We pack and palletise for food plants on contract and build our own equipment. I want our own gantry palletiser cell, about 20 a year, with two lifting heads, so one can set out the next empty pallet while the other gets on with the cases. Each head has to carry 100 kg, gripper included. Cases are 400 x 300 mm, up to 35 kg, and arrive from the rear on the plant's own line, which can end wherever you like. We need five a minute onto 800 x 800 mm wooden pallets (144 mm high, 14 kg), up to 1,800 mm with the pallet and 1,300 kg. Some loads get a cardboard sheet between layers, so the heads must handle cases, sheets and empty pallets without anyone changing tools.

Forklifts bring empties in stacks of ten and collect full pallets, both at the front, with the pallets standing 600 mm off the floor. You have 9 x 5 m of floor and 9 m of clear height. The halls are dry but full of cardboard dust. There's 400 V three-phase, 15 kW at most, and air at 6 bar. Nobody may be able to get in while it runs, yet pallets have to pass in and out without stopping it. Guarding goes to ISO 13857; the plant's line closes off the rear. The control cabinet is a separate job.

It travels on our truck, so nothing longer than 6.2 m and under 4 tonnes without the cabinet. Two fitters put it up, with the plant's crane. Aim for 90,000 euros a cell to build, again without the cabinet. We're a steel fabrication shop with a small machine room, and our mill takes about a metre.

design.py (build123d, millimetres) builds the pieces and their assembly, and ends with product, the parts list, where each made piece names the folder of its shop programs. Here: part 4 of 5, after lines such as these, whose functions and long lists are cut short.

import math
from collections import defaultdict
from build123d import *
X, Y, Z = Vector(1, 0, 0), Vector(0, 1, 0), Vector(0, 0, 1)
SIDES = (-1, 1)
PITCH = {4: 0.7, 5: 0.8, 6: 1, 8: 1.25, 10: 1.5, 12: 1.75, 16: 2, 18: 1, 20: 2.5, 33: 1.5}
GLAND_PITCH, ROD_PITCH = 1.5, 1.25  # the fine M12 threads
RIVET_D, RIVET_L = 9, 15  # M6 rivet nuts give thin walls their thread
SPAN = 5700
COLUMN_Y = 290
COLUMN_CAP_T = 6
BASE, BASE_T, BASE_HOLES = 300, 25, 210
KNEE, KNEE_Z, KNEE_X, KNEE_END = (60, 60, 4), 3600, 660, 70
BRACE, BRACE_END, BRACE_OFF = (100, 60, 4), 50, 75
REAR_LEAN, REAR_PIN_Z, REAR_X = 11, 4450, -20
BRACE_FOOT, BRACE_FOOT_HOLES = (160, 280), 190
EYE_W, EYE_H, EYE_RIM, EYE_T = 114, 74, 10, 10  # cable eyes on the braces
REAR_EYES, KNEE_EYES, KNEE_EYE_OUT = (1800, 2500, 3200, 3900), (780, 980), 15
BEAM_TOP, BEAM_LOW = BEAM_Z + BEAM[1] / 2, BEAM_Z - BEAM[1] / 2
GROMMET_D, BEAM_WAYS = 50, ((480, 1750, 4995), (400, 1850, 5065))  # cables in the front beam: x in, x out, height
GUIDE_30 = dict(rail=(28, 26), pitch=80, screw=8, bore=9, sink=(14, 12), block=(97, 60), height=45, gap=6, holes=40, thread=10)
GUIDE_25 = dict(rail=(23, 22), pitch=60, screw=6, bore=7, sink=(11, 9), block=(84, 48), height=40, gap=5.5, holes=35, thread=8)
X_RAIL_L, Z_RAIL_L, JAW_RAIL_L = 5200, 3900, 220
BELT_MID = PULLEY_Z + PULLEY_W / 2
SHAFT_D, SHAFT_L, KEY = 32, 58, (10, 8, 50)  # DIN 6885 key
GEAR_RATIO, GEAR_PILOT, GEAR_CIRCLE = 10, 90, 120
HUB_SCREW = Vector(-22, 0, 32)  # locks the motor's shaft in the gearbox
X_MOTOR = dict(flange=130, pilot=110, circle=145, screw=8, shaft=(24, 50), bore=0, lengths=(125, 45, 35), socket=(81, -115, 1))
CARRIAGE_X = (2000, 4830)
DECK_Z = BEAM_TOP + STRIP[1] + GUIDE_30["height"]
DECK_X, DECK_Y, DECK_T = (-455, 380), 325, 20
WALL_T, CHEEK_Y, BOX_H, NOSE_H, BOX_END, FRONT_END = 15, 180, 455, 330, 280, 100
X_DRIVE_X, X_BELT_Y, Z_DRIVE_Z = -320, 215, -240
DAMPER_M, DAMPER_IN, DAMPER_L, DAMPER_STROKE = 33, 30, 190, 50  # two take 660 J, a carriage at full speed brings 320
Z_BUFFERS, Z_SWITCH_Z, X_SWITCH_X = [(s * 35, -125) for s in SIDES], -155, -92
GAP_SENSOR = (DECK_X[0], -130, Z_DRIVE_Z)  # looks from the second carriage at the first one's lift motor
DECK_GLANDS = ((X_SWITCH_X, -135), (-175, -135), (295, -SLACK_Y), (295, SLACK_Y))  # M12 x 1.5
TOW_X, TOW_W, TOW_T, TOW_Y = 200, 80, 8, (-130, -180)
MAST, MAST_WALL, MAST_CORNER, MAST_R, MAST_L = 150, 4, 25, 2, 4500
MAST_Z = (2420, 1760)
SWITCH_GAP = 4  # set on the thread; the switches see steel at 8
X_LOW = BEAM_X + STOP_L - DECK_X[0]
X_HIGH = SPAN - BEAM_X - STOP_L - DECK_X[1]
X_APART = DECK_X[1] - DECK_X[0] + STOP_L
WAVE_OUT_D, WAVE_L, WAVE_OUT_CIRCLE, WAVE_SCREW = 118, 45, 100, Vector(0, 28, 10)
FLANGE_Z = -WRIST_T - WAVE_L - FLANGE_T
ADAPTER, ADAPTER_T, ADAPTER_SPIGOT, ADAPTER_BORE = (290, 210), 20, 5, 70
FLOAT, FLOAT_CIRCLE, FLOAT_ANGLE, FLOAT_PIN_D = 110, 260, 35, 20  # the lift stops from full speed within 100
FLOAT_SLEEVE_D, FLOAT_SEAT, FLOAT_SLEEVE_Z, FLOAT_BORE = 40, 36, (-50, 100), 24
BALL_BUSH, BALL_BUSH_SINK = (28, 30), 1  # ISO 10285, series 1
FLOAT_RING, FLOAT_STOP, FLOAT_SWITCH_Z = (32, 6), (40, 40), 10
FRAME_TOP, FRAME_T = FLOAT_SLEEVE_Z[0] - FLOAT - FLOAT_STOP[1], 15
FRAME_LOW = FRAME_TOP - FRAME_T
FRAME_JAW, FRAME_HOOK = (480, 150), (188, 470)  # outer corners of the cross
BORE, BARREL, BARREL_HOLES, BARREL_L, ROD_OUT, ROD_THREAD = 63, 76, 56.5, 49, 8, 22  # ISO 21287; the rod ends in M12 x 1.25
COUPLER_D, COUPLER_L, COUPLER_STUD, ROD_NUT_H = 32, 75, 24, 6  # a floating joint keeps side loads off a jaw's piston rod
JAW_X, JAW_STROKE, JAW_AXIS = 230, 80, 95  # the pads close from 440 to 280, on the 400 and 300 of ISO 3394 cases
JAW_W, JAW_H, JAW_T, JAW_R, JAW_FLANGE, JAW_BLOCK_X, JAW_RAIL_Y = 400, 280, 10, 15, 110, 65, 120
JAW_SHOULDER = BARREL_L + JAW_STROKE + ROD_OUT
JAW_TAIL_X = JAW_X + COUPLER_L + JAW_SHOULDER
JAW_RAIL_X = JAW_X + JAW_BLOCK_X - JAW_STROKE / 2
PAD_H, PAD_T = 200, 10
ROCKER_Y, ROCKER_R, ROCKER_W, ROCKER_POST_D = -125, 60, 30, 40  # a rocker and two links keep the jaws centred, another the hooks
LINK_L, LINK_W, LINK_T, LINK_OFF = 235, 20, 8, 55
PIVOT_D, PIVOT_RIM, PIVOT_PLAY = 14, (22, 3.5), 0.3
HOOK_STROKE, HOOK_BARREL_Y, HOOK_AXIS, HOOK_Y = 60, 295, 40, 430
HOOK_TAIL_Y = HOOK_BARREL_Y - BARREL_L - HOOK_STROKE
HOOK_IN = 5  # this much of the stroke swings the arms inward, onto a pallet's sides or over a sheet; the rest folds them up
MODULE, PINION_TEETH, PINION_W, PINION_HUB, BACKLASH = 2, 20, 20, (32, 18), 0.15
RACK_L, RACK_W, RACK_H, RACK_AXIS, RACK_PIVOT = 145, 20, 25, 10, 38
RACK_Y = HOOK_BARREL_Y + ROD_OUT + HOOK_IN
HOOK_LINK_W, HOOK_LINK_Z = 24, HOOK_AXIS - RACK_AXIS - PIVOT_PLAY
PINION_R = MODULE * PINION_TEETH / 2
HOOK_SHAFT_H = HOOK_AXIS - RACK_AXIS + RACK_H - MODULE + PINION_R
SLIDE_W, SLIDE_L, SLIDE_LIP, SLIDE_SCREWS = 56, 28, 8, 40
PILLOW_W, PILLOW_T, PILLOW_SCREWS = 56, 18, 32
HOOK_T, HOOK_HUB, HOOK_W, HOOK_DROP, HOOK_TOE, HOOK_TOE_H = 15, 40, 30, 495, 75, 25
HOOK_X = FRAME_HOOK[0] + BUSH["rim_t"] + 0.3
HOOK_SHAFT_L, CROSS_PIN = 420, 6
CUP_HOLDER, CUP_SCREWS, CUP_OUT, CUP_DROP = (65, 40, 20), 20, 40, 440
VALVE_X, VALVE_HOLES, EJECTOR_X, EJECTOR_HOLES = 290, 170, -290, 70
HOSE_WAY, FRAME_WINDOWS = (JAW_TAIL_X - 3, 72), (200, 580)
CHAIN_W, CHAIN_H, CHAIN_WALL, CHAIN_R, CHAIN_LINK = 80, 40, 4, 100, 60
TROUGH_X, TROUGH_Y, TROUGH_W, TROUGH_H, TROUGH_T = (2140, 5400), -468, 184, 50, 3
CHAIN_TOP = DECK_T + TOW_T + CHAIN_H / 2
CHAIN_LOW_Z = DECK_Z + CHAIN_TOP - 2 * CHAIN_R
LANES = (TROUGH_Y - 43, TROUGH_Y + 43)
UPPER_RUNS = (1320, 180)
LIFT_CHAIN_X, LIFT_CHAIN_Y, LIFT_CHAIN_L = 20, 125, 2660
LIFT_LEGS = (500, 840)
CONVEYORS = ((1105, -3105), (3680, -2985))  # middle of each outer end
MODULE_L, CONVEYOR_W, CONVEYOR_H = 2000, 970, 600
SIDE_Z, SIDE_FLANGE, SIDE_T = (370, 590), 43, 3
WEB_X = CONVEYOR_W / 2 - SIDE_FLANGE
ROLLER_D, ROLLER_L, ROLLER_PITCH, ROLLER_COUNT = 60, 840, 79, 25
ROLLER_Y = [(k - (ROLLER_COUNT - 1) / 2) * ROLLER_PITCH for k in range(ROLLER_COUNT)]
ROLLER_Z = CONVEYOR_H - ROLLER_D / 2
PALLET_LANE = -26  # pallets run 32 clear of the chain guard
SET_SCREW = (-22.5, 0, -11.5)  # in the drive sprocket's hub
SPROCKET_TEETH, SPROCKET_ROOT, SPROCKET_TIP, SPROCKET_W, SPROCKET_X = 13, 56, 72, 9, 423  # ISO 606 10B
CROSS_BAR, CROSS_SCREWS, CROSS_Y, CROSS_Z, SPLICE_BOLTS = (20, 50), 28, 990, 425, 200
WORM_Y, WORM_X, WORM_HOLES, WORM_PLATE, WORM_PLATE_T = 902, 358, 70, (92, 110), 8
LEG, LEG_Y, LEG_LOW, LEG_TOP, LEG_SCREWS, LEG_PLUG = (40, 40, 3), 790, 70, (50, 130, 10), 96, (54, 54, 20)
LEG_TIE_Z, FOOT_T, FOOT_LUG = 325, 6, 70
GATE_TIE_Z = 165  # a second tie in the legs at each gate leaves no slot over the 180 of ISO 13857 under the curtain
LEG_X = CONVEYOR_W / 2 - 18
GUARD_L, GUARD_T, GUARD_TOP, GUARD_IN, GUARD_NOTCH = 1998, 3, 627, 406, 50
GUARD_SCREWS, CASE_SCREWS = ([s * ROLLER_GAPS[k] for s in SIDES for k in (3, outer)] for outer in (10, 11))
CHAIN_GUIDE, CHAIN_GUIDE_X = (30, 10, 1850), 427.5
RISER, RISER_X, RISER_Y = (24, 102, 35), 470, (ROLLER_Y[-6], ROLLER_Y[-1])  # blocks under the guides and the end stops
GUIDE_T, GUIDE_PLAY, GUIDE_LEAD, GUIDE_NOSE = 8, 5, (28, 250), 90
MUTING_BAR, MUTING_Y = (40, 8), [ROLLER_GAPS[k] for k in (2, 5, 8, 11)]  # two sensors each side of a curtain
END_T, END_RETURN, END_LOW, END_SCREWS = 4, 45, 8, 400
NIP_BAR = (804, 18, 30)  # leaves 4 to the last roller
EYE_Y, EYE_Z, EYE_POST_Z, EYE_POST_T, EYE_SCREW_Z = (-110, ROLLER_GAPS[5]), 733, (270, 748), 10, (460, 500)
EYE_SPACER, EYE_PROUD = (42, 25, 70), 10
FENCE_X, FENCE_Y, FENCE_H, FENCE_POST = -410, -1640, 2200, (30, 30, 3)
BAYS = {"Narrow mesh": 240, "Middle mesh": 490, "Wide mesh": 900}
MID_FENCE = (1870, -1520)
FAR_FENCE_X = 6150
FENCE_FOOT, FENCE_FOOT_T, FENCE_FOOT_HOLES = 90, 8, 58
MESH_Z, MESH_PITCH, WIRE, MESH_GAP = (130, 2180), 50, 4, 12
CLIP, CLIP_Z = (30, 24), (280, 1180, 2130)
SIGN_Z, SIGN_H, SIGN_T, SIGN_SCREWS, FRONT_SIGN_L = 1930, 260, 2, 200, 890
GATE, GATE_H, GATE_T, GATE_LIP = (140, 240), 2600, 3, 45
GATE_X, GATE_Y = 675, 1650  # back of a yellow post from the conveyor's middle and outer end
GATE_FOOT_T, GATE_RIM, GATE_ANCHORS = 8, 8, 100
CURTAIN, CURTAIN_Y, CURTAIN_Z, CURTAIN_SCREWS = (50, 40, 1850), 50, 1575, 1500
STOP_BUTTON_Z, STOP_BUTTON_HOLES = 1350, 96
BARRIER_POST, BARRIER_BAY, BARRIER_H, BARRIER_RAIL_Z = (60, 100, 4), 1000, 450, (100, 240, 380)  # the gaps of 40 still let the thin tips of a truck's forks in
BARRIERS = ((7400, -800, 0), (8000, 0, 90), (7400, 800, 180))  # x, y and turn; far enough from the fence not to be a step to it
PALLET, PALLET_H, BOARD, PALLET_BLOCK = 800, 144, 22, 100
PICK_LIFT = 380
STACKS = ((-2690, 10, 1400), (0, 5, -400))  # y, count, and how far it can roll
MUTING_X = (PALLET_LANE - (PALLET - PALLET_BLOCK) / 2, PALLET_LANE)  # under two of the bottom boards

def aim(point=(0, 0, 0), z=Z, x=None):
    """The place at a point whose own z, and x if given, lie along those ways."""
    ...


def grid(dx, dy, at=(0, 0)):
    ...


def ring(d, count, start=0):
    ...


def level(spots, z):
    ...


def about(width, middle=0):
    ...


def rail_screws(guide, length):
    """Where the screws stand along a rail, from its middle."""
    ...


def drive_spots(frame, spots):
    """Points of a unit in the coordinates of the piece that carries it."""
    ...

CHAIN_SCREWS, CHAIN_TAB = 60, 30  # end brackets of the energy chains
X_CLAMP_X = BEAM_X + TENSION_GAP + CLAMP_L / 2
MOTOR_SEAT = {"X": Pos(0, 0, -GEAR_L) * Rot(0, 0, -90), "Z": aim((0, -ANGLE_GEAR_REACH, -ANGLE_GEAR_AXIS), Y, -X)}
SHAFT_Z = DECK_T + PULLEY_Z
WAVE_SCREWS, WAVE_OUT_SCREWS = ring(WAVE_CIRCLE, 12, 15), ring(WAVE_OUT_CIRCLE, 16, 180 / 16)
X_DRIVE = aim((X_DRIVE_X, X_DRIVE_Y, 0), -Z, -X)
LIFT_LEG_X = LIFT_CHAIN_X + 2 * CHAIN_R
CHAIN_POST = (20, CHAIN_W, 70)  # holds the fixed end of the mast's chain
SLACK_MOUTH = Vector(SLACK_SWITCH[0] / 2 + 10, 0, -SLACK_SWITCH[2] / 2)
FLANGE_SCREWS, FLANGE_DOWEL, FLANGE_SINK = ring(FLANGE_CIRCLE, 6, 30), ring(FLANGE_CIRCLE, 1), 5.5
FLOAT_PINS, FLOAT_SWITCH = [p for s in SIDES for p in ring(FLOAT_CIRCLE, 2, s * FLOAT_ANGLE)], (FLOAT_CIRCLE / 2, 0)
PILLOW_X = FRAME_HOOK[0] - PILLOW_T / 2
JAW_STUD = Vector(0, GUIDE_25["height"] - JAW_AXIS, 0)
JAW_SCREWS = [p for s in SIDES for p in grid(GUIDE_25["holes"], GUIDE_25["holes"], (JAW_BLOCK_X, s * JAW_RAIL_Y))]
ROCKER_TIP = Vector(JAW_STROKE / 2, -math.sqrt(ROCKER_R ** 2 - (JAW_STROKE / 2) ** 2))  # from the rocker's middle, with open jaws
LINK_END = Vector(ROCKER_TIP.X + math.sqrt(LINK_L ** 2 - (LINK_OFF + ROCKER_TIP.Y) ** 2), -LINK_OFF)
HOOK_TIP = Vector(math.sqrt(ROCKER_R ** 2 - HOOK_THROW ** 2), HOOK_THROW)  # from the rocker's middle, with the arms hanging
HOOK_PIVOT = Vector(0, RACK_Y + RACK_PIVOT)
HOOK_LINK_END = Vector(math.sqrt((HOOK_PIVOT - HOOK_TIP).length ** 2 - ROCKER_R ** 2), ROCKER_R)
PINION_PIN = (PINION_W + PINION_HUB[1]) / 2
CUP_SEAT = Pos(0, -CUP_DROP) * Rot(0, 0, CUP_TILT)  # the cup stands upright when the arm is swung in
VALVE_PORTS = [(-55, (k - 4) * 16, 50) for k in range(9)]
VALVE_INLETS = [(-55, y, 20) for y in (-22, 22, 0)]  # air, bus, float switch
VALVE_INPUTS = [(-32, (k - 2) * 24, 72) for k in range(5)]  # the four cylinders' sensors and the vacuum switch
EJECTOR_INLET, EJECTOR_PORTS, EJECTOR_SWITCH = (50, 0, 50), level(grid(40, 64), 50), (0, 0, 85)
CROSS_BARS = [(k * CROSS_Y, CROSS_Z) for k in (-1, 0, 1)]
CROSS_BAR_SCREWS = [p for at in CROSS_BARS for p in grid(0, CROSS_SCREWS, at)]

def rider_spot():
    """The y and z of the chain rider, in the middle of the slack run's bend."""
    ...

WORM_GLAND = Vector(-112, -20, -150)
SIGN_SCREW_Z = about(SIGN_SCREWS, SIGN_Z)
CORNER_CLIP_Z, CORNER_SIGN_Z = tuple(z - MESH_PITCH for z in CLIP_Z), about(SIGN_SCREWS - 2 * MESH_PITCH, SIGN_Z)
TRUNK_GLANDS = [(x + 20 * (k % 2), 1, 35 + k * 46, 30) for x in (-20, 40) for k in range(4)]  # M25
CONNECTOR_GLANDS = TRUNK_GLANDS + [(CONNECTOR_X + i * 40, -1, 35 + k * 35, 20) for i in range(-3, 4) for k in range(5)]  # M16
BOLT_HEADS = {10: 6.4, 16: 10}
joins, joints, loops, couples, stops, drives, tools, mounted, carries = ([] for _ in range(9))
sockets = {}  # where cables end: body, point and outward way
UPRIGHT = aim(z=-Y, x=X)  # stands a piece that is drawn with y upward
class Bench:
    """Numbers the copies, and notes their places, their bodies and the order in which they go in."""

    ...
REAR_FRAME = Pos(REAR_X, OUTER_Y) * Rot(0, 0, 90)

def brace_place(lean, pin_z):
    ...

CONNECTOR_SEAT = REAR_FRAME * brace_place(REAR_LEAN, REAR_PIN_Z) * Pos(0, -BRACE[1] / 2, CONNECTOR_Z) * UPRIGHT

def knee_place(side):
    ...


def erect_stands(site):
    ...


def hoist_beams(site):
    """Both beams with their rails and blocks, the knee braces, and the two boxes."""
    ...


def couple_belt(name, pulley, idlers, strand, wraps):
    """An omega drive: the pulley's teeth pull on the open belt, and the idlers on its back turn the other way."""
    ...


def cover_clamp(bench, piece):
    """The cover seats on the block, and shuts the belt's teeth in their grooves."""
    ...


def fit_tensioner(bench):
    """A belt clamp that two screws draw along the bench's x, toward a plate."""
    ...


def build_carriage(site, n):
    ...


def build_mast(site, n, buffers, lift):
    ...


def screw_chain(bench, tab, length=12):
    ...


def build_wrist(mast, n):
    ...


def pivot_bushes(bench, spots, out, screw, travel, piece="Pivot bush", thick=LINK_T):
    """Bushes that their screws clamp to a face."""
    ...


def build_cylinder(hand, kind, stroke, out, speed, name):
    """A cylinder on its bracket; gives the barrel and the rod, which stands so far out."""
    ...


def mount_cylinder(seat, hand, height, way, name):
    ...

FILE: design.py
def fit_jaw(bench, name):
    bench.row("Jaw rail", [aim((JAW_RAIL_X, s * JAW_RAIL_Y, FRAME_LOW), -Z, X) for s in SIDES], -Z)
    floor = FRAME_LOW - GUIDE_25["rail"][1] + GUIDE_25["sink"][1]
    bench.screws(6, 25, [(JAW_RAIL_X + x, s * JAW_RAIL_Y, floor) for s in SIDES for x in rail_screws(GUIDE_25, JAW_RAIL_L)], -Z)
    bench.row("Block 25", [aim((JAW_X + JAW_BLOCK_X, s * JAW_RAIL_Y, FRAME_LOW), -Z, X) for s in SIDES], X, 120, name)
    jaw = bench.at(Pos(JAW_X, 0, FRAME_LOW - GUIDE_25["height"]) * UPRIGHT, name)
    plate = jaw.put("Jaw", way=-Y)
    jaw.screws(6, 16, [(x, -JAW_T, z) for x, z in JAW_SCREWS], -Y)
    seat = bench.at(aim((JAW_TAIL_X, 0, FRAME_LOW - JAW_AXIS), -X, Y))
    hand = seat.aside()
    build_cylinder(hand, "Jaw", JAW_STROKE, 0, 300, name)
    for piece, z in (("Rod nut", JAW_SHOULDER), ("Rod coupler", JAW_SHOULDER + ROD_NUT_H), ("Rod nut", JAW_TAIL_X - JAW_X - JAW_T - ROD_NUT_H)):
        hand.put(piece, Pos(0, 0, z), travel=30, body=name)
    mount_cylinder(seat, hand, JAW_AXIS, -Z, name)
    jaw.fit("Rod nut", [JAW_STUD], -X)
    jaw.put("Jaw pad", aim((0, PAD_H / 2 - JAW_H, 0), -X, Z), -X, 20, glue=[plate])


def link_jaws(bench, n):
    """The rocker and its two links; the bench's origin lies on the rocker's axis, level with the jaws' tops."""
    rocker, pivot = f"rocker {n}", bench.at(Pos(0, 0, PIVOT_PLAY))
    pivot.put("Rocker post", way=-Z)
    links = [bench.at(aim((ROCKER_TIP + LINK_END) * s / 2 + Z * PIVOT_PLAY, Z, (LINK_END - ROCKER_TIP) * s), f"link {n}{letter}")
             for s, letter in zip(SIDES, "ba")]
    for link, letter in zip(links, "ba"):
        link.guide([link.copy("Jaw link")], X * 500)
        link.at(body=rocker).joint(link.body, "hinge", link.body, at=(-LINK_L / 2, 0, 0))
        loops.append({"between": [link.body, f"jaw {n}{letter}"], "at": link.point((LINK_L / 2, 0, 0)), "axis": link.way(Z)})
    bench.put("Rocker", aim((0, 0, -LINK_T), Z, ROCKER_TIP), -Z, 300, rocker)
    bench.joint(rocker, "hinge", rocker)
    pivot_bushes(pivot, [(0, 0, 0)], -Z, 65, 300)
    for link in links:
        pivot_bushes(link, [(-LINK_L / 2, 0, 0)], -Z, 20, 300)
        pivot_bushes(link, [(LINK_L / 2, 0, 0)], -Z, 25, 300, "Jaw bush", JAW_T)


def link_hooks(bench, n):
    """The rocker on the two racks' links; the bench's origin lies on the middle of the frame."""
    rocker, top = f"hook rocker {n}", bench.at(Pos(0, 0, HOOK_LINK_Z))
    bench.put("Hook post")
    top.put("Rocker", aim((0, 0, PIVOT_PLAY), Z, HOOK_TIP), body=rocker)
    top.joint(rocker, "hinge", rocker)
    pivot_bushes(top, [(0, 0, 0)], Z, 55, 60)
    for s, letter in zip(SIDES, "ba"):
        link = f"hook {n}{letter} link"
        pivot_bushes(top.at(body=link), [HOOK_TIP * s], Z, 20, 60)
        top.at(body=rocker).joint(link, "hinge", link, at=HOOK_TIP * s)
        loops.append({"between": [link, f"hook {n}{letter}"], "at": top.point(HOOK_PIVOT * s), "axis": top.way(Z)})


def fit_hooks(bench, name):
    bench.put("Rack slide", Pos(0, HOOK_Y, FRAME_TOP))
    bench.screws(6, 45, level(grid(SLIDE_SCREWS, 0, (0, HOOK_Y)), FRAME_TOP + HOOK_AXIS - RACK_AXIS + SLIDE_LIP))
    place, table = aim((0, HOOK_TAIL_Y, FRAME_TOP + HOOK_AXIS), Y, -X), bench.aside()
    build_cylinder(table.at(place), "Hook", HOOK_STROKE, HOOK_IN, 60, name)
    rack = table.at(place).put("Rack", Pos(0, 0, RACK_Y - HOOK_TAIL_Y), travel=25, body=name)
    under, slant = table.at(Pos(0, 0, FRAME_TOP + HOOK_LINK_Z), name), HOOK_LINK_END.get_angle(HOOK_PIVOT - HOOK_TIP)
    under.put("Hook link", Pos(HOOK_TIP) * Rot(0, 0, slant), -Z, body=f"{name} link")
    pivot_bushes(under, [HOOK_PIVOT + Z * PIVOT_PLAY], -Z, 25, 40)
    mount_cylinder(bench.at(place), table, HOOK_AXIS, Y, name)
    line, swing = bench.at(aim((0, HOOK_Y, FRAME_TOP + HOOK_SHAFT_H), X, Y)), f"{name} swing"
    for s in SIDES:
        pillow = line.put("Pillow block", Pos(0, 0, s * PILLOW_X), Y)
        line.fit("Bush", [(0, 0, s * FRAME_HOOK[0])], Z * s, press=[pillow])
    bench.screws(8, 30, level(grid(2 * PILLOW_X, PILLOW_SCREWS, (0, HOOK_Y)), FRAME_LOW), -Z)
    shaft = line.at(body=swing)
    pinion = shaft.put("Pinion", Rot(0, 0, -90), Y)
    bar = shaft.put("Hook shaft", travel=HOOK_SHAFT_L)
    shaft.fit("Dowel 6x32", [(0, -PINION_HUB[0] / 2, PINION_PIN)], Y, 45, press=[pinion, bar])
    for s in SIDES:
        z = s * (HOOK_X + HOOK_T / 2)
        arm = shaft.put("Hook arm", Pos(0, 0, z), Z * s, 30)
        shaft.fit("Dowel 6x40", [(-HOOK_HUB / 2, 0, z)], X, 45, press=[arm, bar])
        holder = shaft.at(CUP_SEAT * Pos(0, 0, s * (HOOK_X + HOOK_T + CUP_HOLDER[2] / 2)))
        holder.put("Cup holder", way=Z * s)
        holder.screws(6, 35, level(grid(0, CUP_SCREWS), s * CUP_HOLDER[2] / 2), Z * s)
        holder.put("Suction cup", aim((CUP_OUT, -CUP_HOLDER[1] / 2, 0), Y), -Y, 60)
        holder.socket(f"{name} cup {s}", (CUP_OUT, 55 - CUP_HOLDER[1] / 2, 0), Y)
    line.joint(swing, "hinge", swing)
    couples.append({"follows": swing, "drive": name, "ratio": math.degrees(1 / PINION_R), "between": [pinion, rack]})


def build_float(wrist, n):
    """The rotary plate with its ball bushings, on the tool flange; the ring lies on it, round the wrist."""
    disc, (low, top) = wrist.aside(), FLOAT_SLEEVE_Z
    plate = disc.put("Rotary plate")
    disc.put("Centring ring", press=[plate])
    sleeves = disc.fit("Float sleeve", level(FLOAT_PINS, 0), travel=10 - low, press=[plate])
    for sleeve_name, spot in zip(sleeves, FLOAT_PINS):
        for s, z in zip(SIDES, FLOAT_SLEEVE_Z):
            disc.fit("Ball bushing", [(*spot, z - s * BALL_BUSH_SINK)], Z * s, press=[sleeve_name])
    disc.sensor(f"float switch {n}", "Proximity switch", (*FLOAT_SWITCH, 0), Z, FLOAT_SWITCH_Z)
    hand = disc.aside(body=f"gripper {n}")
    hoop = hand.put("Float ring", Pos(0, 0, top))
    hand.fit("Nut M16", [(*FLOAT_SWITCH, top)], -Z)
    hand.fit("Bolt M16x100", [(*FLOAT_SWITCH, FLOAT_SWITCH_Z + SWITCH_GAP + BOLT_HEADS[16])], -Z, 60)
    hand.fit("Nut M16", [(*FLOAT_SWITCH, top + FLOAT_RING[1])])
    disc.mount(hand, f"float ring {n}")
    wrist.mount(disc, f"rotary plate {n}", -Z, 150)
    wrist.screws(10, 30, level(FLANGE_SCREWS, -ADAPTER_T), -Z)
    return hoop, sleeves[0]


def build_gripper(wrist, n):
    body = f"gripper {n}"
    hoop, guide = build_float(wrist, n)
    bench = wrist.aside(body=body)
    plate = bench.put("Gripper frame", Pos(0, 0, FRAME_LOW))
    bench.fit("Float pin", level(FLOAT_PINS, FRAME_TOP))
    bench.screws(10, 30, level(FLOAT_PINS, FRAME_LOW), -Z)
    cushions = bench.fit("Float stop", level(FLOAT_PINS, FRAME_TOP), travel=FLOAT_SLEEVE_Z[1] - FRAME_TOP, glue=[plate])
    for letter, turn in (("a", 0), ("b", 180)):
        fit_hooks(bench.at(Rot(0, 0, turn)), f"hook {n}{letter}")
        fit_jaw(bench.at(Rot(0, 0, turn)), f"jaw {n}{letter}")
    for piece, x, holes in (("Valve terminal", VALVE_X, VALVE_HOLES), ("Ejector", EJECTOR_X, EJECTOR_HOLES)):
        bench.put(piece, Pos(x, 0, FRAME_TOP))
        bench.screws(6, 20, level(grid(0, holes, (x, 0)), FRAME_TOP + 8))
    link_hooks(bench.at(Pos(0, 0, FRAME_TOP)), n)
    link_jaws(bench.at(Pos(0, ROCKER_Y, FRAME_LOW - GUIDE_25["height"])), n)
    wrist.mount(bench, body, -Z, 200)
    wrist.at(body=body).screws(10, 20, level(FLOAT_PINS, FLOAT_SLEEVE_Z[1] + FLOAT_RING[1]))
    wrist.joint(f"float {n}", "slide", body, range=[0, FLOAT], holds_by="load")  # its weight holds it down; a collision lifts it
    stops.append({"joint": f"float {n}", "at": 0, "between": [hoop, guide]})
    stops.append({"joint": f"float {n}", "at": FLOAT, "between": [cushions[0], guide]})


def build_robot(site):
    erect_stands(site)
    end_buffer = hoist_beams(site)
    decks, buffers, travels, lifts = zip(*[build_carriage(site, n) for n in (1, 2)])
    carriages = [site.at(Pos(x, 0, DECK_Z), f"carriage {n}") for n, x in enumerate(CARRIAGE_X, 1)]

    belt_z = DECK_Z - BELT_MID
    clamps = [site.at(aim((x, X_BELT_Y, belt_z), -Y, way)) for x, way in ((X_CLAMP_X, -X), (SPAN - X_CLAMP_X, X))]
    for clamp in clamps:
        fit_tensioner(clamp)
    strand, *wraps = site.thread([site.copy("X belt", aim((X_CLAMP_X, X_BELT_Y, belt_z), -Y, X)),
                                  *[c.copy("X belt loop", X_DRIVE * Pos(0, 0, BELT_MID)) for c in carriages]])
    for clamp in clamps:
        cover_clamp(clamp, "Clamp cover")

    # Each carriage runs from its end of the beams to the other carriage, parked at the other end
    (first, second), far_plate = CARRIAGE_X, "Beam end-2"
    ranges = ([X_LOW - first, X_HIGH - X_APART - first], [X_LOW + X_APART - second, X_HIGH - second])
    parked = ({"X2": ranges[1][1]}, {"X1": ranges[0][0]})
    meetings = ([decks[0], end_buffer], [buffers[0][0], decks[1]], [buffers[1][0], far_plate])
    for k, (carriage, (motor, pulley, idlers)) in enumerate(zip(carriages, travels)):
        name = f"X{k + 1}"
        site.joint(name, "slide", carriage.body, X, carriage.point(), range=ranges[k], after=parked[k])
        stops.extend({"joint": name, "at": end, "between": pair} for end, pair in zip(ranges[k], meetings[k:]))
        couple_belt(name, pulley, idlers, strand, [wraps[k]])
        # 4.8 N m x 10 x 0.97 on a pitch radius of 51, three times that at the peak
        drives.append({"joint": name, "by": motor, "rated": 910, "peak": 2700, "speed": 1400, "brake": True})
        run = site.at(Pos(TROUGH_X[0] + CHAIN_TAB, LANES[k], CHAIN_LOW_Z))
        bend = carriage.at(Pos(TOW_X + CHAIN_TAB / 2, LANES[k], CHAIN_TOP))
        lane = ("Outer", "Inner")[k]
        site.thread([run.copy(f"{lane} chain run"), bend.copy(f"{lane} chain bend")])
        screw_chain(run, -1, 16)
        screw_chain(bend, -1)
        build_gripper(build_wrist(build_mast(site, k + 1, buffers[k], lifts[k]), k + 1), k + 1)


def build_frame(bench, name, gate_way):
    """Sides, chain case, cross bars and legs of a conveyor module; gives the sides."""
    sides = {1: bench.put("Conveyor side", UPRIGHT)}
    bench.rivet_nuts(sides[1], [(LEG_X, y, SIDE_Z[0]) for y in CASE_SCREWS], -Z)
    bench.put("Chain rider", aim((WEB_X, *rider_spot()), X), -X)
    bench.screws(10, 20, [(WEB_X + SIDE_T, *rider_spot())], X)
    bench.put("Chain case", UPRIGHT, -X)
    bench.screws(6, 16, [(LEG_X, y, SIDE_Z[0] - GUARD_T) for y in CASE_SCREWS], -Z)
    bench.row("Cross bar", [Pos(0, y, z) for y, z in CROSS_BARS[:2]], -X)
    jig = bench.aside(Pos(0, CROSS_Y, CROSS_Z))
    bar = jig.put("Cross bar")
    jig.put("Motor plate", Pos(WORM_X, -CROSS_BAR[0] / 2) * UPRIGHT, -Y, weld=[bar])
    bench.mount(jig, f"{bar} with plate", -X)
    bench.screws(8, 16, [(WEB_X + SIDE_T, y, z) for y, z in CROSS_BAR_SCREWS], X)
    bench.at(aim((END_SCREWS / 2, CROSS_BAR[0] / 2, CROSS_Z), Y, -X)).earth(name)
    sides[-1] = bench.put("Conveyor side", Rot(0, 0, 180) * UPRIGHT, -X)
    bench.screws(8, 16, [(-WEB_X - SIDE_T, y, z) for y, z in CROSS_BAR_SCREWS], -X)
    for y in about(2 * LEG_Y):
        jig = bench.aside(Pos(0, y))
        ties = [jig.put("Leg tie", aim((0, 0, LEG_TIE_Z), X, -Y))]
        for s in SIDES:
            end = jig.at(Pos(s * LEG_X, 0))
            leg = end.put("Leg", way=X * s, weld=ties)
            if s < 0 and y == gate_way * LEG_Y:
                ties.append(jig.put("Leg tie", aim((0, 0, GATE_TIE_Z), X, -Y), X, weld=[leg]))
            end.put("Leg top", Pos(0, 0, SIDE_Z[0] - LEG_TOP[2]), weld=[leg])
            end.put("Leg plug", Pos(0, 0, LEG_LOW - LEG_PLUG[2]), -Z, weld=[leg])
            end.fit("Nut M16", [(0, 0, LEG_LOW - LEG_PLUG[2])], -Z)
            mounted.append(end.put("Levelling foot", Rot(0, 0, 90 * s), -Z))
        bench.mount(jig, f"{ties[0]} with legs", -Z, SIDE_Z[0])
        for s in SIDES:
            bench.screws(8, 12, level(grid(0, LEG_SCREWS, (s * LEG_X, y)), SIDE_Z[0] + SIDE_T))
    return sides


def fit_muting(bench, name, way):
    """Four sensors in two lanes, on the half of the module that lies that way; one pallet covers them all."""
    for lane, x in enumerate(MUTING_X):
        bar = bench.at(aim((x, 0, CROSS_Z + CROSS_BAR[1] / 2), Z, X * way))
        bar.put("Muting bar")
        bar.screws(6, 20, [(0, y, MUTING_BAR[1]) for y in (0, CROSS_Y)])
        for k in range(lane, len(MUTING_Y), 2):
            bar.sensor(f"{name} muting {k}", "Muting sensor", (0, MUTING_Y[k], MUTING_BAR[1]), Z, 30)


def build_module(site, place, name, eye_y, gate_way):
    """Two metres of roller conveyor, with its chain on the +x side."""
    bench = site.aside(place)
    sides, rollers = build_frame(bench, name, gate_way), []
    if gate_way:
        fit_muting(bench, name, gate_way)
    unit = bench.aside(Pos(WORM_X, WORM_Y, CROSS_Z))
    motor = unit.step([unit.copy("Gearmotor"), unit.copy("Gearmotor shaft", aim(z=X, x=Y), name)])
    hub = unit.at(aim((SPROCKET_X - WORM_X, 0, 0), X, Y), name)
    sprocket = hub.put("Drive sprocket", travel=40)
    hub.fit("Set screw", [SET_SCREW], -X, 15)
    unit.joint(name, "hinge", name, X)
    unit.socket(name, WORM_GLAND, -X)
    bench.mount(unit, f"{name} drive", -X)
    bench.screws(8, 20, [(x, CROSS_Y - CROSS_BAR[0] / 2, z) for x, z in grid(WORM_HOLES, WORM_HOLES, (WORM_X, CROSS_Z))], Y)
    for k, y in enumerate(ROLLER_Y, 1):
        line, wheel = bench.at(aim((0, y, ROLLER_Z), X, Y)), f"{name} roller {k}"
        rollers.append(line.step([line.copy("Roller axle"), line.copy("Roller", body=wheel)], Y, 60)[1])
        for s in SIDES:
            line.screws(10, 20, [(0, 0, s * (WEB_X + SIDE_T))], Z * s)
        line.joint(wheel, "hinge", wheel)
    chain, = bench.thread([bench.copy("Roller chain", aim((SPROCKET_X, 0, 0), X, Y))])
    couples.extend({"follows": f"{name} roller {k}", "drive": name, "between": [roller, sprocket], "belt": chain}
                   for k, roller in enumerate(rollers, 1))
    drives.append({"joint": name, "by": motor, "rated": 58, "peak": 120, "speed": 420, "brake": True})  # 0.22 m/s

    bench.rivet_nuts(sides[1], [(LEG_X, y, SIDE_Z[1]) for y in GUARD_SCREWS])
    cover = bench.aside(UPRIGHT)
    guard = cover.put("Chain guard")
    cover.row("Guard cap", [Pos(0, 0, z) for z in about(GUARD_L - GUARD_T)], -Y, weld=[guard])
    cover.put("Chain guide", Pos(CHAIN_GUIDE_X, GUARD_TOP - GUARD_T - CHAIN_GUIDE[1] / 2), -Y)
    cover.screws(5, 12, [(CHAIN_GUIDE_X, GUARD_TOP, y) for y in GUARD_SCREWS], Y)
    bench.mount(cover, f"{name} guard")
    bench.screws(6, 16, [(LEG_X, y, SIDE_Z[1] + GUARD_T) for y in GUARD_SCREWS])
    for s in SIDES:  # the beam lies level with a pallet's deck
        web = bench.at(aim((s * (WEB_X + SIDE_T), eye_y, 0), X * s, Y * s))
        web.rivet_nuts(sides[s], [(0, z, 0) for z in EYE_SCREW_Z])
        web.put("Photocell spacer")
        web.put("Photocell post", Pos(0, 0, EYE_SPACER[0]))
        web.screws(6, 65, [(0, z, EYE_SPACER[0] + EYE_POST_T) for z in EYE_SCREW_Z])
        web.sensor(f"{name} photocell {s}", "Photocell", (0, EYE_Z, EYE_SPACER[0]), -Z, EYE_PROUD)
    site.mount(bench, name, Z, 100)
    site.at(place).anchors(10, FOOT_T, grid(2 * (LEG_X - FOOT_LUG), 2 * LEG_Y))
    return rollers


def fit_on_risers(module, piece, place, side, ys):
    """A guide or an end stop, bolted through its risers to a side's top flange."""
    seat = SIDE_Z[1] + GUARD_T * (side > 0)
    bolts = [p for y in ys for p in grid(0, ROLLER_PITCH, (side * RISER_X, y))]
    module.row("Riser", [Pos(side * RISER_X, y, seat) for y in ys])
    module.put(piece, Pos(0, 0, seat + RISER[2]) * place, travel=50)
    module.fit("Bolt M10x60", level(bolts, seat + RISER[2] + GUIDE_T), travel=62)
    module.fit("Nut M10", level(bolts, SIDE_Z[1] - SIDE_T), -Z)


def build_conveyor(site, n):
    """The first conveyor brings empty pallets in; the second, turned round, takes loaded ones out."""
    line, way = site.at(Pos(*CONVEYORS[n - 1])), -SIDES[n - 1]
    outer, inner = (aim((0, (k + 0.5) * MODULE_L, 0), Z, X * way) for k in range(2))
    for place, letter, eye_y in zip((outer, inner), "ab", EYE_Y[::way]):
        names = build_module(line, place, f"conveyor {n}{letter}", eye_y, way * (place is outer))
        carries.append({"on": names[8:18], "newtons": 15000})
    line.fit("Bolt M10x60", [(x, MODULE_L - CROSS_BAR[0], CROSS_Z) for x in about(SPLICE_BOLTS)], -Y, 62)
    line.fit("Nut M10", [(x, MODULE_L + CROSS_BAR[0], CROSS_Z) for x in about(SPLICE_BOLTS)], Y)
    for s, piece in zip(SIDES, ("Narrow guide", "Wide guide")):
        if n == 1:
            fit_on_risers(line.at(inner), piece, Location(), s, about(2 * RISER_Y[0]))
        else:
            for place, y in zip((inner, outer), about(2 * RISER_Y[1])):
                fit_on_risers(line.at(place), "End stop", aim((0, y, 0), Z, X * s), s, [y])
    jig = line.aside()
    plate = jig.put("End plate")
    jig.put("Nip bar", Pos(0, NIP_BAR[1] / 2, ROLLER_Z), Y, weld=[plate])
    line.mount(jig, f"{plate} with bar", -Y)
    line.screws(10, 20, [(at, -END_T, CROSS_Z) for at in about(END_SCREWS)], -Y)

    for s in SIDES:
        place, name, button = Pos(s * GATE_X, GATE_Y) * Rot(0, 0, 90 + 90 * s), f"gate {n} {s}", s < 0
        jig, post = line.aside(place), line.at(place)
        shell = jig.put("Button post" if button else "Curtain post")
        mounted.append(jig.put("Post foot", way=-Z, weld=[shell]))
        jig.put("Post lid", Pos(0, 0, GATE_H - GATE_T), weld=[shell])
        line.mount(jig, name)
        post.anchors(10, GATE_FOOT_T, grid(0, GATE_ANCHORS, (GATE[0] - 40, 0)))
        back = post.at(Pos(0, s * CURTAIN_Y, CURTAIN_Z))
        back.put("Light curtain", Pos(GATE_T, 0), X, 150)
        back.screws(6, 12, [(0, 0, z) for z in about(CURTAIN_SCREWS)], -X)
        back.socket(f"{name} curtain", (GATE_T + CURTAIN[0] / 2, 0, -CURTAIN[2] / 2 - 15), -Z)
        post.fit("Signal tower" if n == 2 and s > 0 else "Muting lamp", [(GATE[0] / 2, 0, GATE_H)])
        post.guide([post.copy("Sensor nut", aim((GATE[0] / 2, 0, GATE_H - GATE_T), -Z))], Z * -30, X * GATE[0])
        post.socket(f"{name} lamp", (GATE[0] / 2, 0, GATE_H - 15), -Z)
        if button:
            face = post.at(Pos(GATE[0] / 2, -GATE[1] / 2, STOP_BUTTON_Z) * UPRIGHT)
            face.rivet_nuts(shell, level(grid(0, STOP_BUTTON_HOLES), 0))
            face.step([face.copy("Stop box"), face.copy("Stop button")], Z, 20)
            face.screws(6, 20, level(grid(0, STOP_BUTTON_HOLES), 6))
            face.socket(f"{name} button", (0, 0, -12), -Z)


def build_fence(site):
    """The front and both ends. At the rear they meet the guarding of the line that brings the goods."""
    narrow, middle, wide = BAYS
    side = [wide, wide, wide, narrow]
    rear_y = FENCE_Y + sum(BAYS[panel] for panel in side)
    # Each line: its start, its panels, its first post, whether it has a last post of its own, and its sign
    lines = ((Pos(FENCE_X, FENCE_Y), [middle, narrow], "Corner post", True, "Front sign"),
             (Pos(FENCE_X, rear_y) * Rot(0, 0, -90), side, "Corner post", False, None),
             (Pos(FENCE_X + BAYS[wide], rear_y) * Rot(0, 0, 180), [wide], "Fence post", False, "Rear sign"),
             (Pos(*MID_FENCE), [wide, narrow], "Fence post", True, None),
             (Pos(FAR_FENCE_X, MID_FENCE[1]) * Rot(0, 0, 90), [wide] * 3, "Corner post", True, None),
             (Pos(FAR_FENCE_X - 2 * BAYS[wide], MID_FENCE[1]), [wide] * 2, "Fence post", False, None))
    posts = []
    for start, panels, first, ends, board in lines:
        line, corner, posts = site.at(start), posts[:1], []
        xs = [sum(BAYS[panel] for panel in panels[:k]) for k in range(len(panels) + 1)]
        for x in xs if ends else xs[:-1]:
            jig = line.aside(Pos(x, 0))
            post = jig.put("Fence post" if x else first)
            mounted.append(jig.put("Fence foot", way=-Z, weld=[post]))
            line.mount(jig, f"{post} with foot")
            posts.append(post)
            line.anchors(10, FENCE_FOOT_T, grid(FENCE_FOOT_HOLES, FENCE_FOOT_HOLES, (x, 0)))
        face = line.at(Pos(0, -FENCE_POST[1] / 2) * UPRIGHT)
        clips, behind_sign = [], []
        for x, post in zip(xs, posts + corner):
            clip_z, sign_z = (CORNER_CLIP_Z, CORNER_SIGN_Z) if post in corner else (CLIP_Z, SIGN_SCREW_Z)
            sign_z = sign_z if board and x in (0, xs[-1]) else ()
            face.rivet_nuts(post, [(x, z, 0) for z in clip_z + sign_z])
            clips += [(x, z) for z in clip_z]
            behind_sign += [(x, z) for z in sign_z]
        for x, piece in zip(xs, panels):
            face.put(piece, Pos(x, 0), travel=30)
        face.row("Mesh clip", [Pos(*p) for p in clips + behind_sign], travel=30)
        face.screws(6, 20, level(clips, WIRE + 3))
        if board:
            face.put(board, Pos(0, SIGN_Z, WIRE + 3), travel=30)
            face.screws(6, 20, level(behind_sign, WIRE + 3 + SIGN_T))


def build_barrier(site):
    """Three welded frames that keep forklifts off the far braces."""
    for x, y, turn in BARRIERS:
        line = site.at(Pos(x, y) * Rot(0, 0, turn))
        jig, rails = line.aside(), []
        for s in SIDES:
            end = jig.at(Pos(s * BARRIER_BAY / 2, 0))
            post = end.put("Barrier post", way=X * s, weld=rails)
            mounted.append(end.put("Brace foot", way=-Z, weld=[post]))
            end.put("Barrier cap", Pos(0, 0, BARRIER_H - COLUMN_CAP_T), weld=[post])
            if not rails:
                rails = jig.row("Barrier rail", [aim((0, 0, z), X, -Z) for z in BARRIER_RAIL_Z], X, weld=[post])
        line.mount(jig, f"{rails[0]} with posts")
        line.anchors(20, BASE_T, grid(BARRIER_BAY, BRACE_FOOT_HOLES))


def stack_pallets(site):
    """Both stacks ride on the rollers; the inner one's top pallet is the next to be taken."""
    for name, (y, count, run) in zip(("outer stack", "inner stack"), STACKS):
        foot, below = site.at(Pos(CONVEYORS[0][0] + PALLET_LANE, y, CONVEYOR_H)), []
        for k in range(count - (name == "inner stack")):
            below.append(foot.put("Pallet", Pos(0, 0, k * PALLET_H), body=name, rests=below[-1:]))
        foot.joint(name, "slide", name, Y * math.copysign(1, run), range=[0, abs(run)], loose=True)
    top = foot.at(Pos(0, 0, len(below) * PALLET_H), name)
    top.put("Pallet", body="top pallet")
    top.joint("top pallet", "turn-slide", "top pallet", range=[0, PICK_LIFT], loose=True)


def build_cell():
    """Fills the lists above; gives the order of assembly."""
    site = Bench()
    build_robot(site)
    build_conveyor(site, 1)
    build_conveyor(site, 2)
    build_fence(site)
    build_barrier(site)
    stack_pallets(site)
    return site.steps


# ---------------------------------------------------------------- Cables and hoses

SERVO, SIGNAL, AIR, EARTH = "#a8604c rubber", "black rubber", "#2a7fd0 plastic", "#8fb82a plastic"
TRUNK = (("bus", 8, SIGNAL), ("X", 12, SERVO), ("Z", 14, SERVO), ("C", 11, SERVO), ("air", 10, AIR))
TRUNK_PITCH, BUNDLE = 14, ring(26, len(TRUNK), -90)  # side by side in the chains, round through the grommets


def via(bench, *corners, radius=None):
    return [(bench.body, Vector(bench.point(p)), radius) for p in corners]


def plug(name, lead):
    """A straight lead, and its end in the socket."""
    body, mouth, out = sockets[name]
    return [(body, mouth + out * lead, None), (body, mouth, None)]


def cable(d, finish, corners):
    """Straights from corner to corner, joined by bends of up to eight diameters."""
    points = [point for _, point, _ in corners]
    ways = [(b - a).normalized() for a, b in zip(points, points[1:])]
    turns = [0, *[math.tan(math.radians(a.get_angle(b)) / 2) for a, b in zip(ways, ways[1:])], 0]
    room = [0.96 * (b - a).length / max(s + t, 1e-6) for a, b, s, t in zip(points, points[1:], turns, turns[1:])]
    through = [(corners[0][0], points[0], ways[0])]
    for k, (body, point, radius) in enumerate(corners[1:-1], 1):
        back = turns[k] * min(radius or 8 * d, room[k - 1], room[k])
        through += [(body, point - ways[k - 1] * back, ways[k - 1])] if back > 0.5 else []
        through.append((body, point + ways[k] * back, ways[k]))
    through.append((corners[-1][0], points[-1], ways[-1]))
    return {"d": d, "finish": finish, "through": [[body, [round(v, 2) for v in p], [round(v, 4) for v in w]] for body, p, w in through]}


def climb(site, n, k):
    """Line k of a carriage's trunk: up the rear brace, across the stand and up the front knee brace."""
    brace, knee = site.at(REAR_FRAME * brace_place(REAR_LEAN, REAR_PIN_Z)), site.at(knee_place(-1))
    a, b = (k - 2) * TRUNK_PITCH, 8 * SIDES[n - 1]
    out, beside, above = (BRACE[0] + EYE_H) / 2 + b, -BRACE[1] / 2 - 35 - 46 * k, -(KNEE[0] + EYE_H) / 2 + b
    start = plug(f"Air unit {n}", 250 - 2 * b) if TRUNK[k][0] == "air" else plug(f"Connector box {4 * (n - 1) + k}", 150)
    return [*start[::-1], *via(brace, (out, beside, 1300), (out, -a, 1650), (out, -a, 4350 - a)),
            *via(site, (150 + a, 430 + b, 4470 + b), (150 + a, -190, 4150 + b)),
            *via(knee, *[(above, a - KNEE_EYE_OUT, z) for z in (KNEE_EYES[0] - 120, KNEE_EYES[1] + 70)])]


def feed_carriage(site, n):
    """Three servo cables from the connector box, the bus from a terminal box and the air from its unit, to their ends."""
    carriage = site.at(Pos(CARRIAGE_X[n - 1], 0, DECK_Z), f"carriage {n}")
    mast = site.at(Pos(CARRIAGE_X[n - 1], 0, MAST_Z[n - 1]), f"mast {n}")
    gripper = mast.at(Pos(0, 0, FLANGE_Z), f"gripper {n}")
    valves = gripper.at(Pos(VALVE_X, 0, FRAME_TOP))
    turn_x = TOW_X + CHAIN_TAB / 2 + UPPER_RUNS[n - 1] + CHAIN_R
    turn_z = DECK_T + CHAIN_POST[2] - CHAIN_TAB - LIFT_LEGS[n - 1] - CHAIN_R
    for k, (kind, d, finish) in enumerate(TRUNK):
        a = (k - 2) * TRUNK_PITCH
        lane = LANES[n - 1] + a
        (u, v), (enter, leave, z) = BUNDLE[k], BEAM_WAYS[n - 1]
        if kind == "bus":
            way = plug(f"Terminal box {3 - n}", 50)[::-1] + via(site, (enter + u, v - COLUMN_Y, BEAM_LOW - 52))
        else:
            way = climb(site, n, k) + via(site, (enter + u, v - COLUMN_Y, BEAM_LOW - 100))
        inside = 20 + v - COLUMN_Y
        way += via(site, (enter + u, v - COLUMN_Y, z - u), radius=50) + via(site, (900, v - COLUMN_Y, z - u), (1200, inside, z - u))
        way += via(site, (leave + v, inside, z - u), (leave + v, lane, z - u), radius=45)
        way += via(site, (TROUGH_X[0] - 80, lane, CHAIN_LOW_Z), (TROUGH_X[0], lane, CHAIN_LOW_Z))
        way += via(carriage, (turn_x, lane, CHAIN_TOP - 2 * CHAIN_R), (turn_x, lane, CHAIN_TOP), radius=CHAIN_R)
        way += via(carriage, (60 + a, lane, CHAIN_TOP))
        if kind == "X":
            yield cable(d, finish, way + via(carriage, (60 + a, -260, CHAIN_TOP), (X_DRIVE_X, -170, CHAIN_TOP)) + plug(f"X{n}", 205))
        elif kind == "Z":
            way += via(carriage, (60, -218, CHAIN_TOP), (60, -218, -120), (200, -218, -120), radius=45)
            yield cable(d, finish, way + plug(f"Z{n}", 150))
        else:
            slot = {"bus": -20, "C": 0, "air": 20}[kind]
            if kind == "bus":
                yield cable(d, finish, way + via(carriage, (60 + a, -260, 80)) + plug(f"Bus module {n} 0", 90))
                way = plug(f"Bus module {n} 6", 120)[::-1]
            else:
                way += via(carriage, (60 + a, -260, CHAIN_TOP), (190 + slot, -60, 200 + slot))
            y = LIFT_CHAIN_Y + slot
            way += via(carriage, (LIFT_LEG_X, y, 200 + slot))
            way += via(carriage, (LIFT_LEG_X, y, turn_z), (LIFT_CHAIN_X, y, turn_z), radius=CHAIN_R)
            way += via(mast, (LIFT_CHAIN_X, y, MAST_L + 130 + slot), (LIFT_CHAIN_X, -slot, MAST_L + 130 + slot), (LIFT_CHAIN_X, -slot, 600))
            if kind == "C":
                yield cable(d, finish, way + plug(f"C{n}", 120))
            else:
                inlet = Vector(VALVE_INLETS[kind == "bus"])
                way += via(mast, (0, -slot / 4, 400), (0, -slot / 4, 200))
                way += via(gripper, (0, -slot / 4, FRAME_TOP + 60), (85, inlet.Y, FRAME_TOP + 60), (145, inlet.Y, FRAME_TOP + inlet.Z), radius=40)
                yield cable(d, finish, way + via(valves, inlet))
    yield from wire_carriage(carriage, n)
    yield from pipe_gripper(gripper.at(Pos(0, 0, FRAME_TOP)), n)

def wire_carriage(carriage, n):
    """From the switches up through the deck to the bus module."""
    leads = [(plug(f"X{n} switch", 25)[::-1], DECK_GLANDS[0]),
             (plug(f"Z{n} switch", 25)[::-1] + via(carriage, (*DECK_GLANDS[1], Z_SWITCH_Z)), DECK_GLANDS[1])]
    if n == 2:
        leads.append((plug("gap sensor", 150)[::-1], (-246, GAP_SENSOR[1])))
    for port, (way, (x, y)) in enumerate(leads, 1):
        across = -160 - 8 * port
        way += via(carriage, (x, y, 75), (x + 30, across, 75), (250 + 8 * port, across, 75))
        yield cable(5, SIGNAL, way + plug(f"Bus module {n} {port}", 60))
    for port, s, (x, y) in zip((4, 5), SIDES, DECK_GLANDS[2:]):
        way = plug(f"Z{n} belt {s}", 40)[::-1] + via(carriage, (x, y, SLACK_MOUTH.Z - BOX_H - WALL_T), (x, y, 110), radius=18)
        yield cable(5, SIGNAL, way + plug(f"Bus module {n} {port}", 48))


def pipe_gripper(top, n):
    """Hoses and sensor leads on the gripper; the bench's origin lies on the middle of the frame."""
    valves, ejector, z = top.at(Pos(VALVE_X, 0)), top.at(Pos(EJECTOR_X, 0)), VALVE_PORTS[0][2]

    def to_jaw(s, port, lane, height):
        """From a lane down through the frame, and beside the cylinder to one of its ports."""
        x, y, name = s * (HOSE_WAY[0] + (-13, 13, 0)[port]), s * (HOSE_WAY[1] + 13), f"jaw {n}{'a' if s > 0 else 'b'} {port}"
        return via(top, (x, s * lane, height), (x, y, height), (x, y, -FRAME_T - JAW_AXIS + (10, 35, -20)[port])) + plug(name, 35)

    # For each port: the x at which its hose turns, its further corners, and its end
    hoses = ((185, [(185, -285, z)], plug(f"hook {n}b 0", 50)),
             (177, [(177, -196, z)], plug(f"hook {n}b 1", 50)),
             (169, [(169, -140, z), (-150, -140, z), (-220, -140, 25)], to_jaw(-1, 1, 140, 25)),
             (161, [(161, -130, z), (-150, -130, z), (-220, -130, 25)], to_jaw(-1, 0, 130, 25)),
             (153, [(153, 135, z), (-200, 135, z)], via(ejector, Vector(EJECTOR_INLET) + X * 40, EJECTOR_INLET)),
             (165, [(165, 145, z), (-100, 145, z)], plug(f"hook {n}a 0", 50)),
             (177, [(177, 155, z), (-90, 155, z)], plug(f"hook {n}a 1", 40)),
             (189, [(189, 140, z)], to_jaw(1, 1, 140, z)),
             (201, [(201, 130, z)], to_jaw(1, 0, 130, z)))
    for port, (x, corners, end) in zip(VALVE_PORTS, hoses):
        yield cable(6, AIR, via(valves, port) + via(top, (x, port[1], z), *corners) + end)
    for port in EJECTOR_PORTS:
        sx, sy = (1 if v > 0 else -1 for v in port[:2])
        out, lane = sx * (HOOK_X + HOOK_T + CUP_HOLDER[2]), sy * (200 - 10 * sx)
        way = via(top, (EJECTOR_X + port[0], sy * 110, z), (EJECTOR_X + port[0], lane, z + 40), (out, lane, z + 40), (out, sy * 320, z + 95))
        yield cable(6, AIR, via(ejector, port) + way + plug(f"hook {n}{'a' if sy > 0 else 'b'} cup {sx * sy}", CUP_DROP - 60))
    z = VALVE_INPUTS[0][2] + 35
    leads = ((225, [(225, -170, z), (130, -170, z)], plug(f"hook {n}b 2", 80)),
             (215, [(215, -120, z)], to_jaw(-1, 2, 120, z)),
             (195, [(195, 125, z), (EJECTOR_X, 125, z)], via(ejector, Z * z, EJECTOR_SWITCH)),
             (205, [(205, 135, z), (-130, 135, z)], plug(f"hook {n}a 2", 80)),
             (215, [(215, 120, z)], to_jaw(1, 2, 120, z)))
    for mouth, (x, corners, end) in zip(VALVE_INPUTS, leads):
        yield cable(4, SIGNAL, via(valves, mouth, (*mouth[:2], z)) + via(top, (x, mouth[1], z), *corners) + end)
    inlet = VALVE_INLETS[2]
    yield cable(5, SIGNAL, plug(f"float switch {n}", 20)[::-1] + via(top, (*FLOAT_SWITCH, inlet[2])) + via(valves, inlet))


def feed_floor(site, n):
    """Along the floor behind a conveyor, then on its cross bars to motors, sensors and the yellow posts."""
    middle = CONVEYORS[n - 1][0]
    ends = sorted((name for name in sockets if name.startswith((f"conveyor {n}", f"gate {n}"))), key=lambda name: sockets[name][1].X)
    for k, name in enumerate(ends):
        _, mouth, out = sockets[name]
        side, gland = math.copysign(1, mouth.X - middle), (n - 1) * len(ends) + k
        d = 5 if any(word in name for word in ("photocell", "muting", "gate", "earth")) else 10
        lane_x, lane_y = middle + 242 * SIDES[n - 1] + 11 * (k - len(ends) // 2), 950 + 9 * gland
        y = mouth.Y + 95 * out.Y + 25 * ("photocell" in name) + 60 * side * ("earth" in name)
        floor, under = d / 2 + 1, min(SIDE_Z[0] - 20, mouth.Z)
        tray = CROSS_Z + CROSS_BAR[1] / 2 + floor
        way = plug(f"Connector box {len(TRUNK_GLANDS) + gland}", 150)[::-1]
        way += via(site, (300, lane_y, floor), (lane_x, lane_y, floor), (lane_x, lane_y, tray), (lane_x, y, tray), (lane_x, y, under), radius=4 * d)
        if "photocell" in name:
            way += via(site, (mouth.X + side * 25, y, under)) + plug(name, 25)
        elif "gate" in name or "muting" in name:
            way += via(site, (mouth.X, y, under)) + plug(name, 40)
        else:
            way += plug(name, 50)
        yield cable(d, EARTH if "earth" in name else SIGNAL, way)


def lay_cables():
    site = Bench()
    bus = climb(site, 1, 0) + plug("Terminal box 0", 100)
    valve = plug("Connector box 4", 60)[::-1] + via(site.at(CONNECTOR_SEAT), (-20, 290, 15)) + plug("Air unit 0", 140)
    earth = plug(f"Connector box {len(CONNECTOR_GLANDS) - 1}", 150)[::-1] + via(site, (100, 900, 4)) + plug("portal earth", 100)
    return [cable(8, SIGNAL, bus), cable(8, SIGNAL, valve), cable(5, EARTH, earth),
            *[line for n in (1, 2) for feed in (feed_carriage, feed_floor) for line in feed(site, n)]]


# ---------------------------------------------------------------- Parts list

STEEL, ALUMINIUM, TURNING = "mild steel S235", "aluminium 6061-T6", "free-cutting steel 11SMnPb30"
GREY, SILVER, DARK, BLACK, YELLOW = "#8d8f8e paint", "#c9d0d0 paint", "#55575a paint", "#1d1d1f paint", "#f2b211 paint"
ZINC, ANODISED = "zinc steel", "aluminium"


def made(material, finish, *names):
    return {name: {"folder": name.lower().replace(" ", "_"), "material": material, "finish": finish} for name in names}


def threads(m, depth, spots, way, male=False, pitch=None):
    return [{"male": male, "d": m, "pitch": pitch or PITCH[m], "from": list(Vector(p)), "to": list(Vector(p) + way * depth)} for p in spots]


def bought(name, grams, finish, material="steel", **more):
    return {"bought": name, "grams": grams, "finish": finish, "material": material, **more}


def servo(axis, name, grams):
    return {f"{axis} {part}": bought(name, mass, "steel" if part == "rotor" else BLACK)
            for part, mass in zip(("stator", "rotor", "brake", "encoder"), grams)}


def gearbox(axis, name, grams):
    seat = MOTOR_SEAT[axis]
    holes = threads(8, 14, level(ring(GEAR_CIRCLE, 4, 45), 0), -Z)
    holes += threads(8, 18, drive_spots(seat, ring(X_MOTOR["circle"], 4, 45)), seat.z_axis.direction)
    return {f"{axis} gear case": bought(name, grams, GREY, threads=holes),
            f"{axis} gear output": bought(name, 2000, "steel", threads=threads(12, 28, [(0, 0, SHAFT_Z + SHAFT_L)], -Z)),
            f"{axis} gear input": bought(name, 450, "steel", threads=threads(6, 10, [HUB_SCREW], X))}


def cylinder(kind, stroke, grams):
    name = f"compact air cylinder ISO 21287, bore {BORE}, stroke {stroke}, 6 bar, with throttle fittings and position sensor 24 V"
    rod_end = threads(12, ROD_THREAD, [(0, 0, BARREL_L + stroke + ROD_OUT)], Z, True, ROD_PITCH)
    return {f"{kind} cylinder": bought(name, grams, ANODISED, "aluminium", threads=threads(8, 18, level(grid(BARREL_HOLES, BARREL_HOLES), 0), Z)),
            f"{kind} piston": bought(name, 340, "chrome", threads=rod_end)}


def energy_chain(lane, name, run, bend):
    return {f"{lane} chain {part}": bought(f"energy chain 80 x 40 R100, {name}", grams, "#2c2c2e plastic", "PA6")
            for part, grams in (("run", run), ("bend", bend))}


def block_threads(guide):
    return threads(guide["screw"], guide["thread"], level(grid(guide["holes"], guide["holes"]), guide["height"]), -Z)


ORIGIN = [(0, 0, 0)]
SCREWS = {4: (10,), 5: (12, 25, 40), 6: (12, 16, 20, 25, 35, 45, 65, 80, 90), 8: (12, 16, 20, 25, 30, 35, 55, 65),
          10: (20, 30, 35, 55, 90), 12: (30, 100)}
WAVE = "sealed hollow-shaft strain wave reducer, size 32, 50:1, with crossed-roller bearing"
X_BELT, Z_BELT = "toothed belt 50 AT10, polyurethane with steel cords", "toothed belt 25 AT10, polyurethane with steel cords"
ROLLER = "conveyor roller 60 x 3 on sealed ball bearings, with sprocket 10B z13, axle tapped M10"
GEARMOTOR = "worm gear motor 400 V 550 W, 70 rpm, braked"
STOP = "emergency stop button in its box, two channels 24 V"
DAMPER = "hydraulic shock absorber M33 x 1.5, stroke 50, 330 J"
BELT_SWITCH = "safety position switch with roller plunger 24 V"
SENSOR_THREAD, LAMP_THREAD = threads(18, 54, ORIGIN, -Z, True), threads(18, 15, ORIGIN, -Z, True)

PIECES = {
    **made(STEEL, GREY, "Near column", "Far column", "Column cap", "Rung", "Head plate", "Beam seat", "Seat rib", "Brace lug",
           "Rear brace", "Far brace", "Brace tie", "Brace rung", "Knee brace", "Cable eye", "Base plate", "Foot gusset", "Brace foot",
           "Long sleeve", "Short sleeve"),
    **made(STEEL, SILVER, "Front beam", "Rear beam", "Beam end", "Rail strip", "Limit cam", "Tensioner rest", "Chain guard", "Guard cap"),
    **made(STEEL, DARK, "Trough arm", "Trough", "Conveyor side", "Cross bar", "Motor plate", "End plate", "Nip bar", "Chain case"),
    **made(STEEL, ZINC, "Long tow arm", "Short tow arm", "Leg", "Leg tie", "Leg top", "Leg plug", "Photocell post",
           "Lift cam", "Float ring", "Rocker", "Jaw link", "Hook link", "Narrow guide", "Wide guide", "End stop", "Muting bar"),
    **made("structural steel S355", BLACK, "Fence post", "Corner post"),
    **made(STEEL, BLACK, "Fence foot", "Front sign", "Rear sign"),
    **made(STEEL, YELLOW, "Curtain post", "Button post", "Post foot", "Post lid", "Barrier post", "Barrier rail", "Barrier cap"),
    **made(ALUMINIUM, ANODISED, "Deck", "Guide plate", "Drive plate", "Nose plate", "Front cheek", "Rear cheek", "Floor plate",
           "Pulley", "Idler", "Belt tensioner", "Belt anchor", "Belt keeper", "Chain post", "Mast cap", "Mast stop", "Wrist housing", "Rotary plate",
           "Gripper frame", "Jaw bracket", "Hook bracket", "Pillow block", "Hook arm", "Cup holder", "Photocell spacer",
           "Clamp cover", "Twin clamp cover", "Hose tube", "Rocker post", "Hook post", "Guide stay", "Float sleeve", "Centring ring", "Riser"),
    **made("aluminium 6063-T6", GREY, "Mast"),
    **made("hardened shaft steel", "steel", "Float pin"),
    **made("aluminium 5052-H32", ANODISED, "Jaw"),
    **made("steel C45", "blackened steel", "Tool flange", "Rack", "Pinion", "Hook shaft"),
    **made("alloy steel 42CrMo4", "blackened steel", "Idler pin"),
    **made(TURNING, ZINC, "Idler spacer", "End cap", "Buffer post"),
    **made("acetal (POM)", "white plastic", "Chain guide"),
    **made("phosphor bronze", "bronze", "Rack slide", "Pivot bush", "Jaw bush"),
    **made("rubber NBR", "black rubber", "Jaw pad"),
    **servo("X", "servo motor 400 V 1500 W, 4.8 N m, 3000 rpm, with brake and absolute encoder", (4200, 1600, 1100, 400)),
    **servo("Z", "servo motor 400 V 4000 W, 14.7 N m, 2600 rpm, with 20 N m brake and absolute encoder", (9000, 3600, 1900, 400)),
    **servo("C", "hollow-shaft servo motor 400 V 750 W, 2.4 N m, 3000 rpm, with brake and absolute encoder", (1800, 900, 600, 200)),
    **gearbox("X", "planetary gearbox size 100, 10:1", 5200),
    **gearbox("Z", "right-angle planetary gearbox size 100, 10:1", 7500),
    "Wave case": bought(WAVE, 1200, "steel"),
    "Wave output": bought(WAVE, 1400, "steel", threads=threads(5, 12, level(WAVE_OUT_SCREWS, -WAVE_L), Z)),
    "Wave generator": bought(WAVE, 550, "steel", threads=threads(6, 10, [WAVE_SCREW], -Y)),
    "X rail": bought("profile guide rail size 30", 23200, "steel"),
    "Z rail": bought("profile guide rail size 25, long", 12500, "steel"),
    "Jaw rail": bought("profile guide rail size 25, short", 700, "steel"),
    "Block 30": bought("linear ball guide block size 30", 880, "blackened steel", threads=block_threads(GUIDE_30)),
    "Block 25": bought("linear ball guide block size 25", 510, "blackened steel", threads=block_threads(GUIDE_25)),
    "X belt": bought(X_BELT, 1580, "black rubber", "TPU"),
    "X belt loop": bought(X_BELT, 60, "black rubber", "TPU"),
    "Z belt": bought(Z_BELT, 570, "black rubber", "TPU"),
    "Z belt loop": bought(Z_BELT, 30, "black rubber", "TPU"),
    "Key": bought("parallel key DIN 6885 A 10 x 8 x 50", 30, "steel"),
    "Bearing inner ring": {"bought": "BEARING 6205"},
    "Bearing outer ring": {"bought": "BEARING 6205"},
    "Buffer": bought("cellular polyurethane buffer 50 x 80, 240 J, with M8 stud", 125, "black rubber", "TPU",
                     threads=threads(8, 13, ORIGIN, -Z, True)),
    "Damper": bought(DAMPER, 450, "blackened steel", threads=threads(DAMPER_M, DAMPER_IN, ORIGIN, -Z, True)),
    "Damper rod": bought(DAMPER, 90, "chrome"),
    "Belt switch": bought(BELT_SWITCH, 110, "#2c2c2e plastic", "zinc"),
    "Switch plunger": bought(BELT_SWITCH, 15, "steel"),
    "Ball bushing": bought("linear ball bearing KH2030, 20 x 28 x 30, sealed", 33, "steel"),
    "Float stop": bought("cellular polyurethane ring buffer 40 x 40", 20, "black rubber", "TPU"),
    **energy_chain("Outer", "first carriage", 2600, 2200),
    **energy_chain("Inner", "second carriage", 2600, 700),
    **energy_chain("Lift", "first mast", 3200, 1000),
    **energy_chain("Long lift", "second mast", 3200, 1400),
    **cylinder("Jaw", JAW_STROKE, 1150),
    **cylinder("Hook", HOOK_STROKE, 980),
    "Rod coupler": bought("self-aligning rod coupler M12 x 1.25, for 2 mm and 4 degrees", 220, ZINC,
                          threads=threads(12, ROD_THREAD, ORIGIN, Z, pitch=ROD_PITCH)
                          + threads(12, COUPLER_STUD, [(0, 0, COUPLER_L)], -Z, True, ROD_PITCH)),
    "Bush": bought("flanged sintered bronze bush 20 x 24 x 20", 25, "bronze", "sintered bronze"),
    "Suction cup": bought("bellows suction cup 40 on a sprung stem M12", 90, "brass", threads=threads(12, 30, ORIGIN, Z, True)),
    "Valve terminal": bought("valve terminal: four closed-centre valves, one for the ejector, six inputs, bus node 24 V 8 W", 1500,
                             "#b9bec4 plastic", "aluminium"),
    "Ejector": bought("vacuum ejector with silencer and vacuum switch 24 V", 430, "#2c2c2e plastic", "aluminium"),
    "Air unit": bought("air service unit with lockable shut-off, two-channel safety exhaust valve and pressure switch 24 V 6 W", 2600,
                       GREY, "aluminium"),
    "Proximity switch": bought("inductive proximity sensor M18 24 V", 60, "chrome", threads=SENSOR_THREAD),
    "Photocell": bought("through-beam photocell sensor M18 24 V", 60, "chrome", threads=SENSOR_THREAD),
    "Muting sensor": bought("laser photocell sensor with background suppression M18 24 V", 60, "chrome", threads=SENSOR_THREAD),
    "Distance sensor": bought("laser distance sensor M18 24 V", 60, "chrome", threads=SENSOR_THREAD),
    "Sensor nut": bought("lock nut M18 x 1", 8, "chrome", "brass", threads=threads(18, 4, ORIGIN, Z)),
    "Rivet nut": bought("steel rivet nut M6 with small countersunk head", 4, ZINC, threads=threads(6, RIVET_L - 5, [(0, 0, -5)], -Z)),
    "Cable gland": bought("cable gland M12 x 1.5", 22, "chrome", "brass", threads=threads(12, 8, ORIGIN, -Z, True, 1.5)),
    "Grommet": bought("rubber grommet for a hole of 50", 10, "black rubber", "rubber"),
    "Earth lug": bought("ring terminal M10 for an earth wire of 10 mm2", 9, "steel", "copper"),
    "Bus module": bought("fieldbus input module 24 V 3 W, IP67", 220, "#2c2c2e plastic", "PA6"),
    "Terminal box": bought("terminal box with fieldbus coupler 24 V 5 W", 2000, "#eef1f2 paint"),
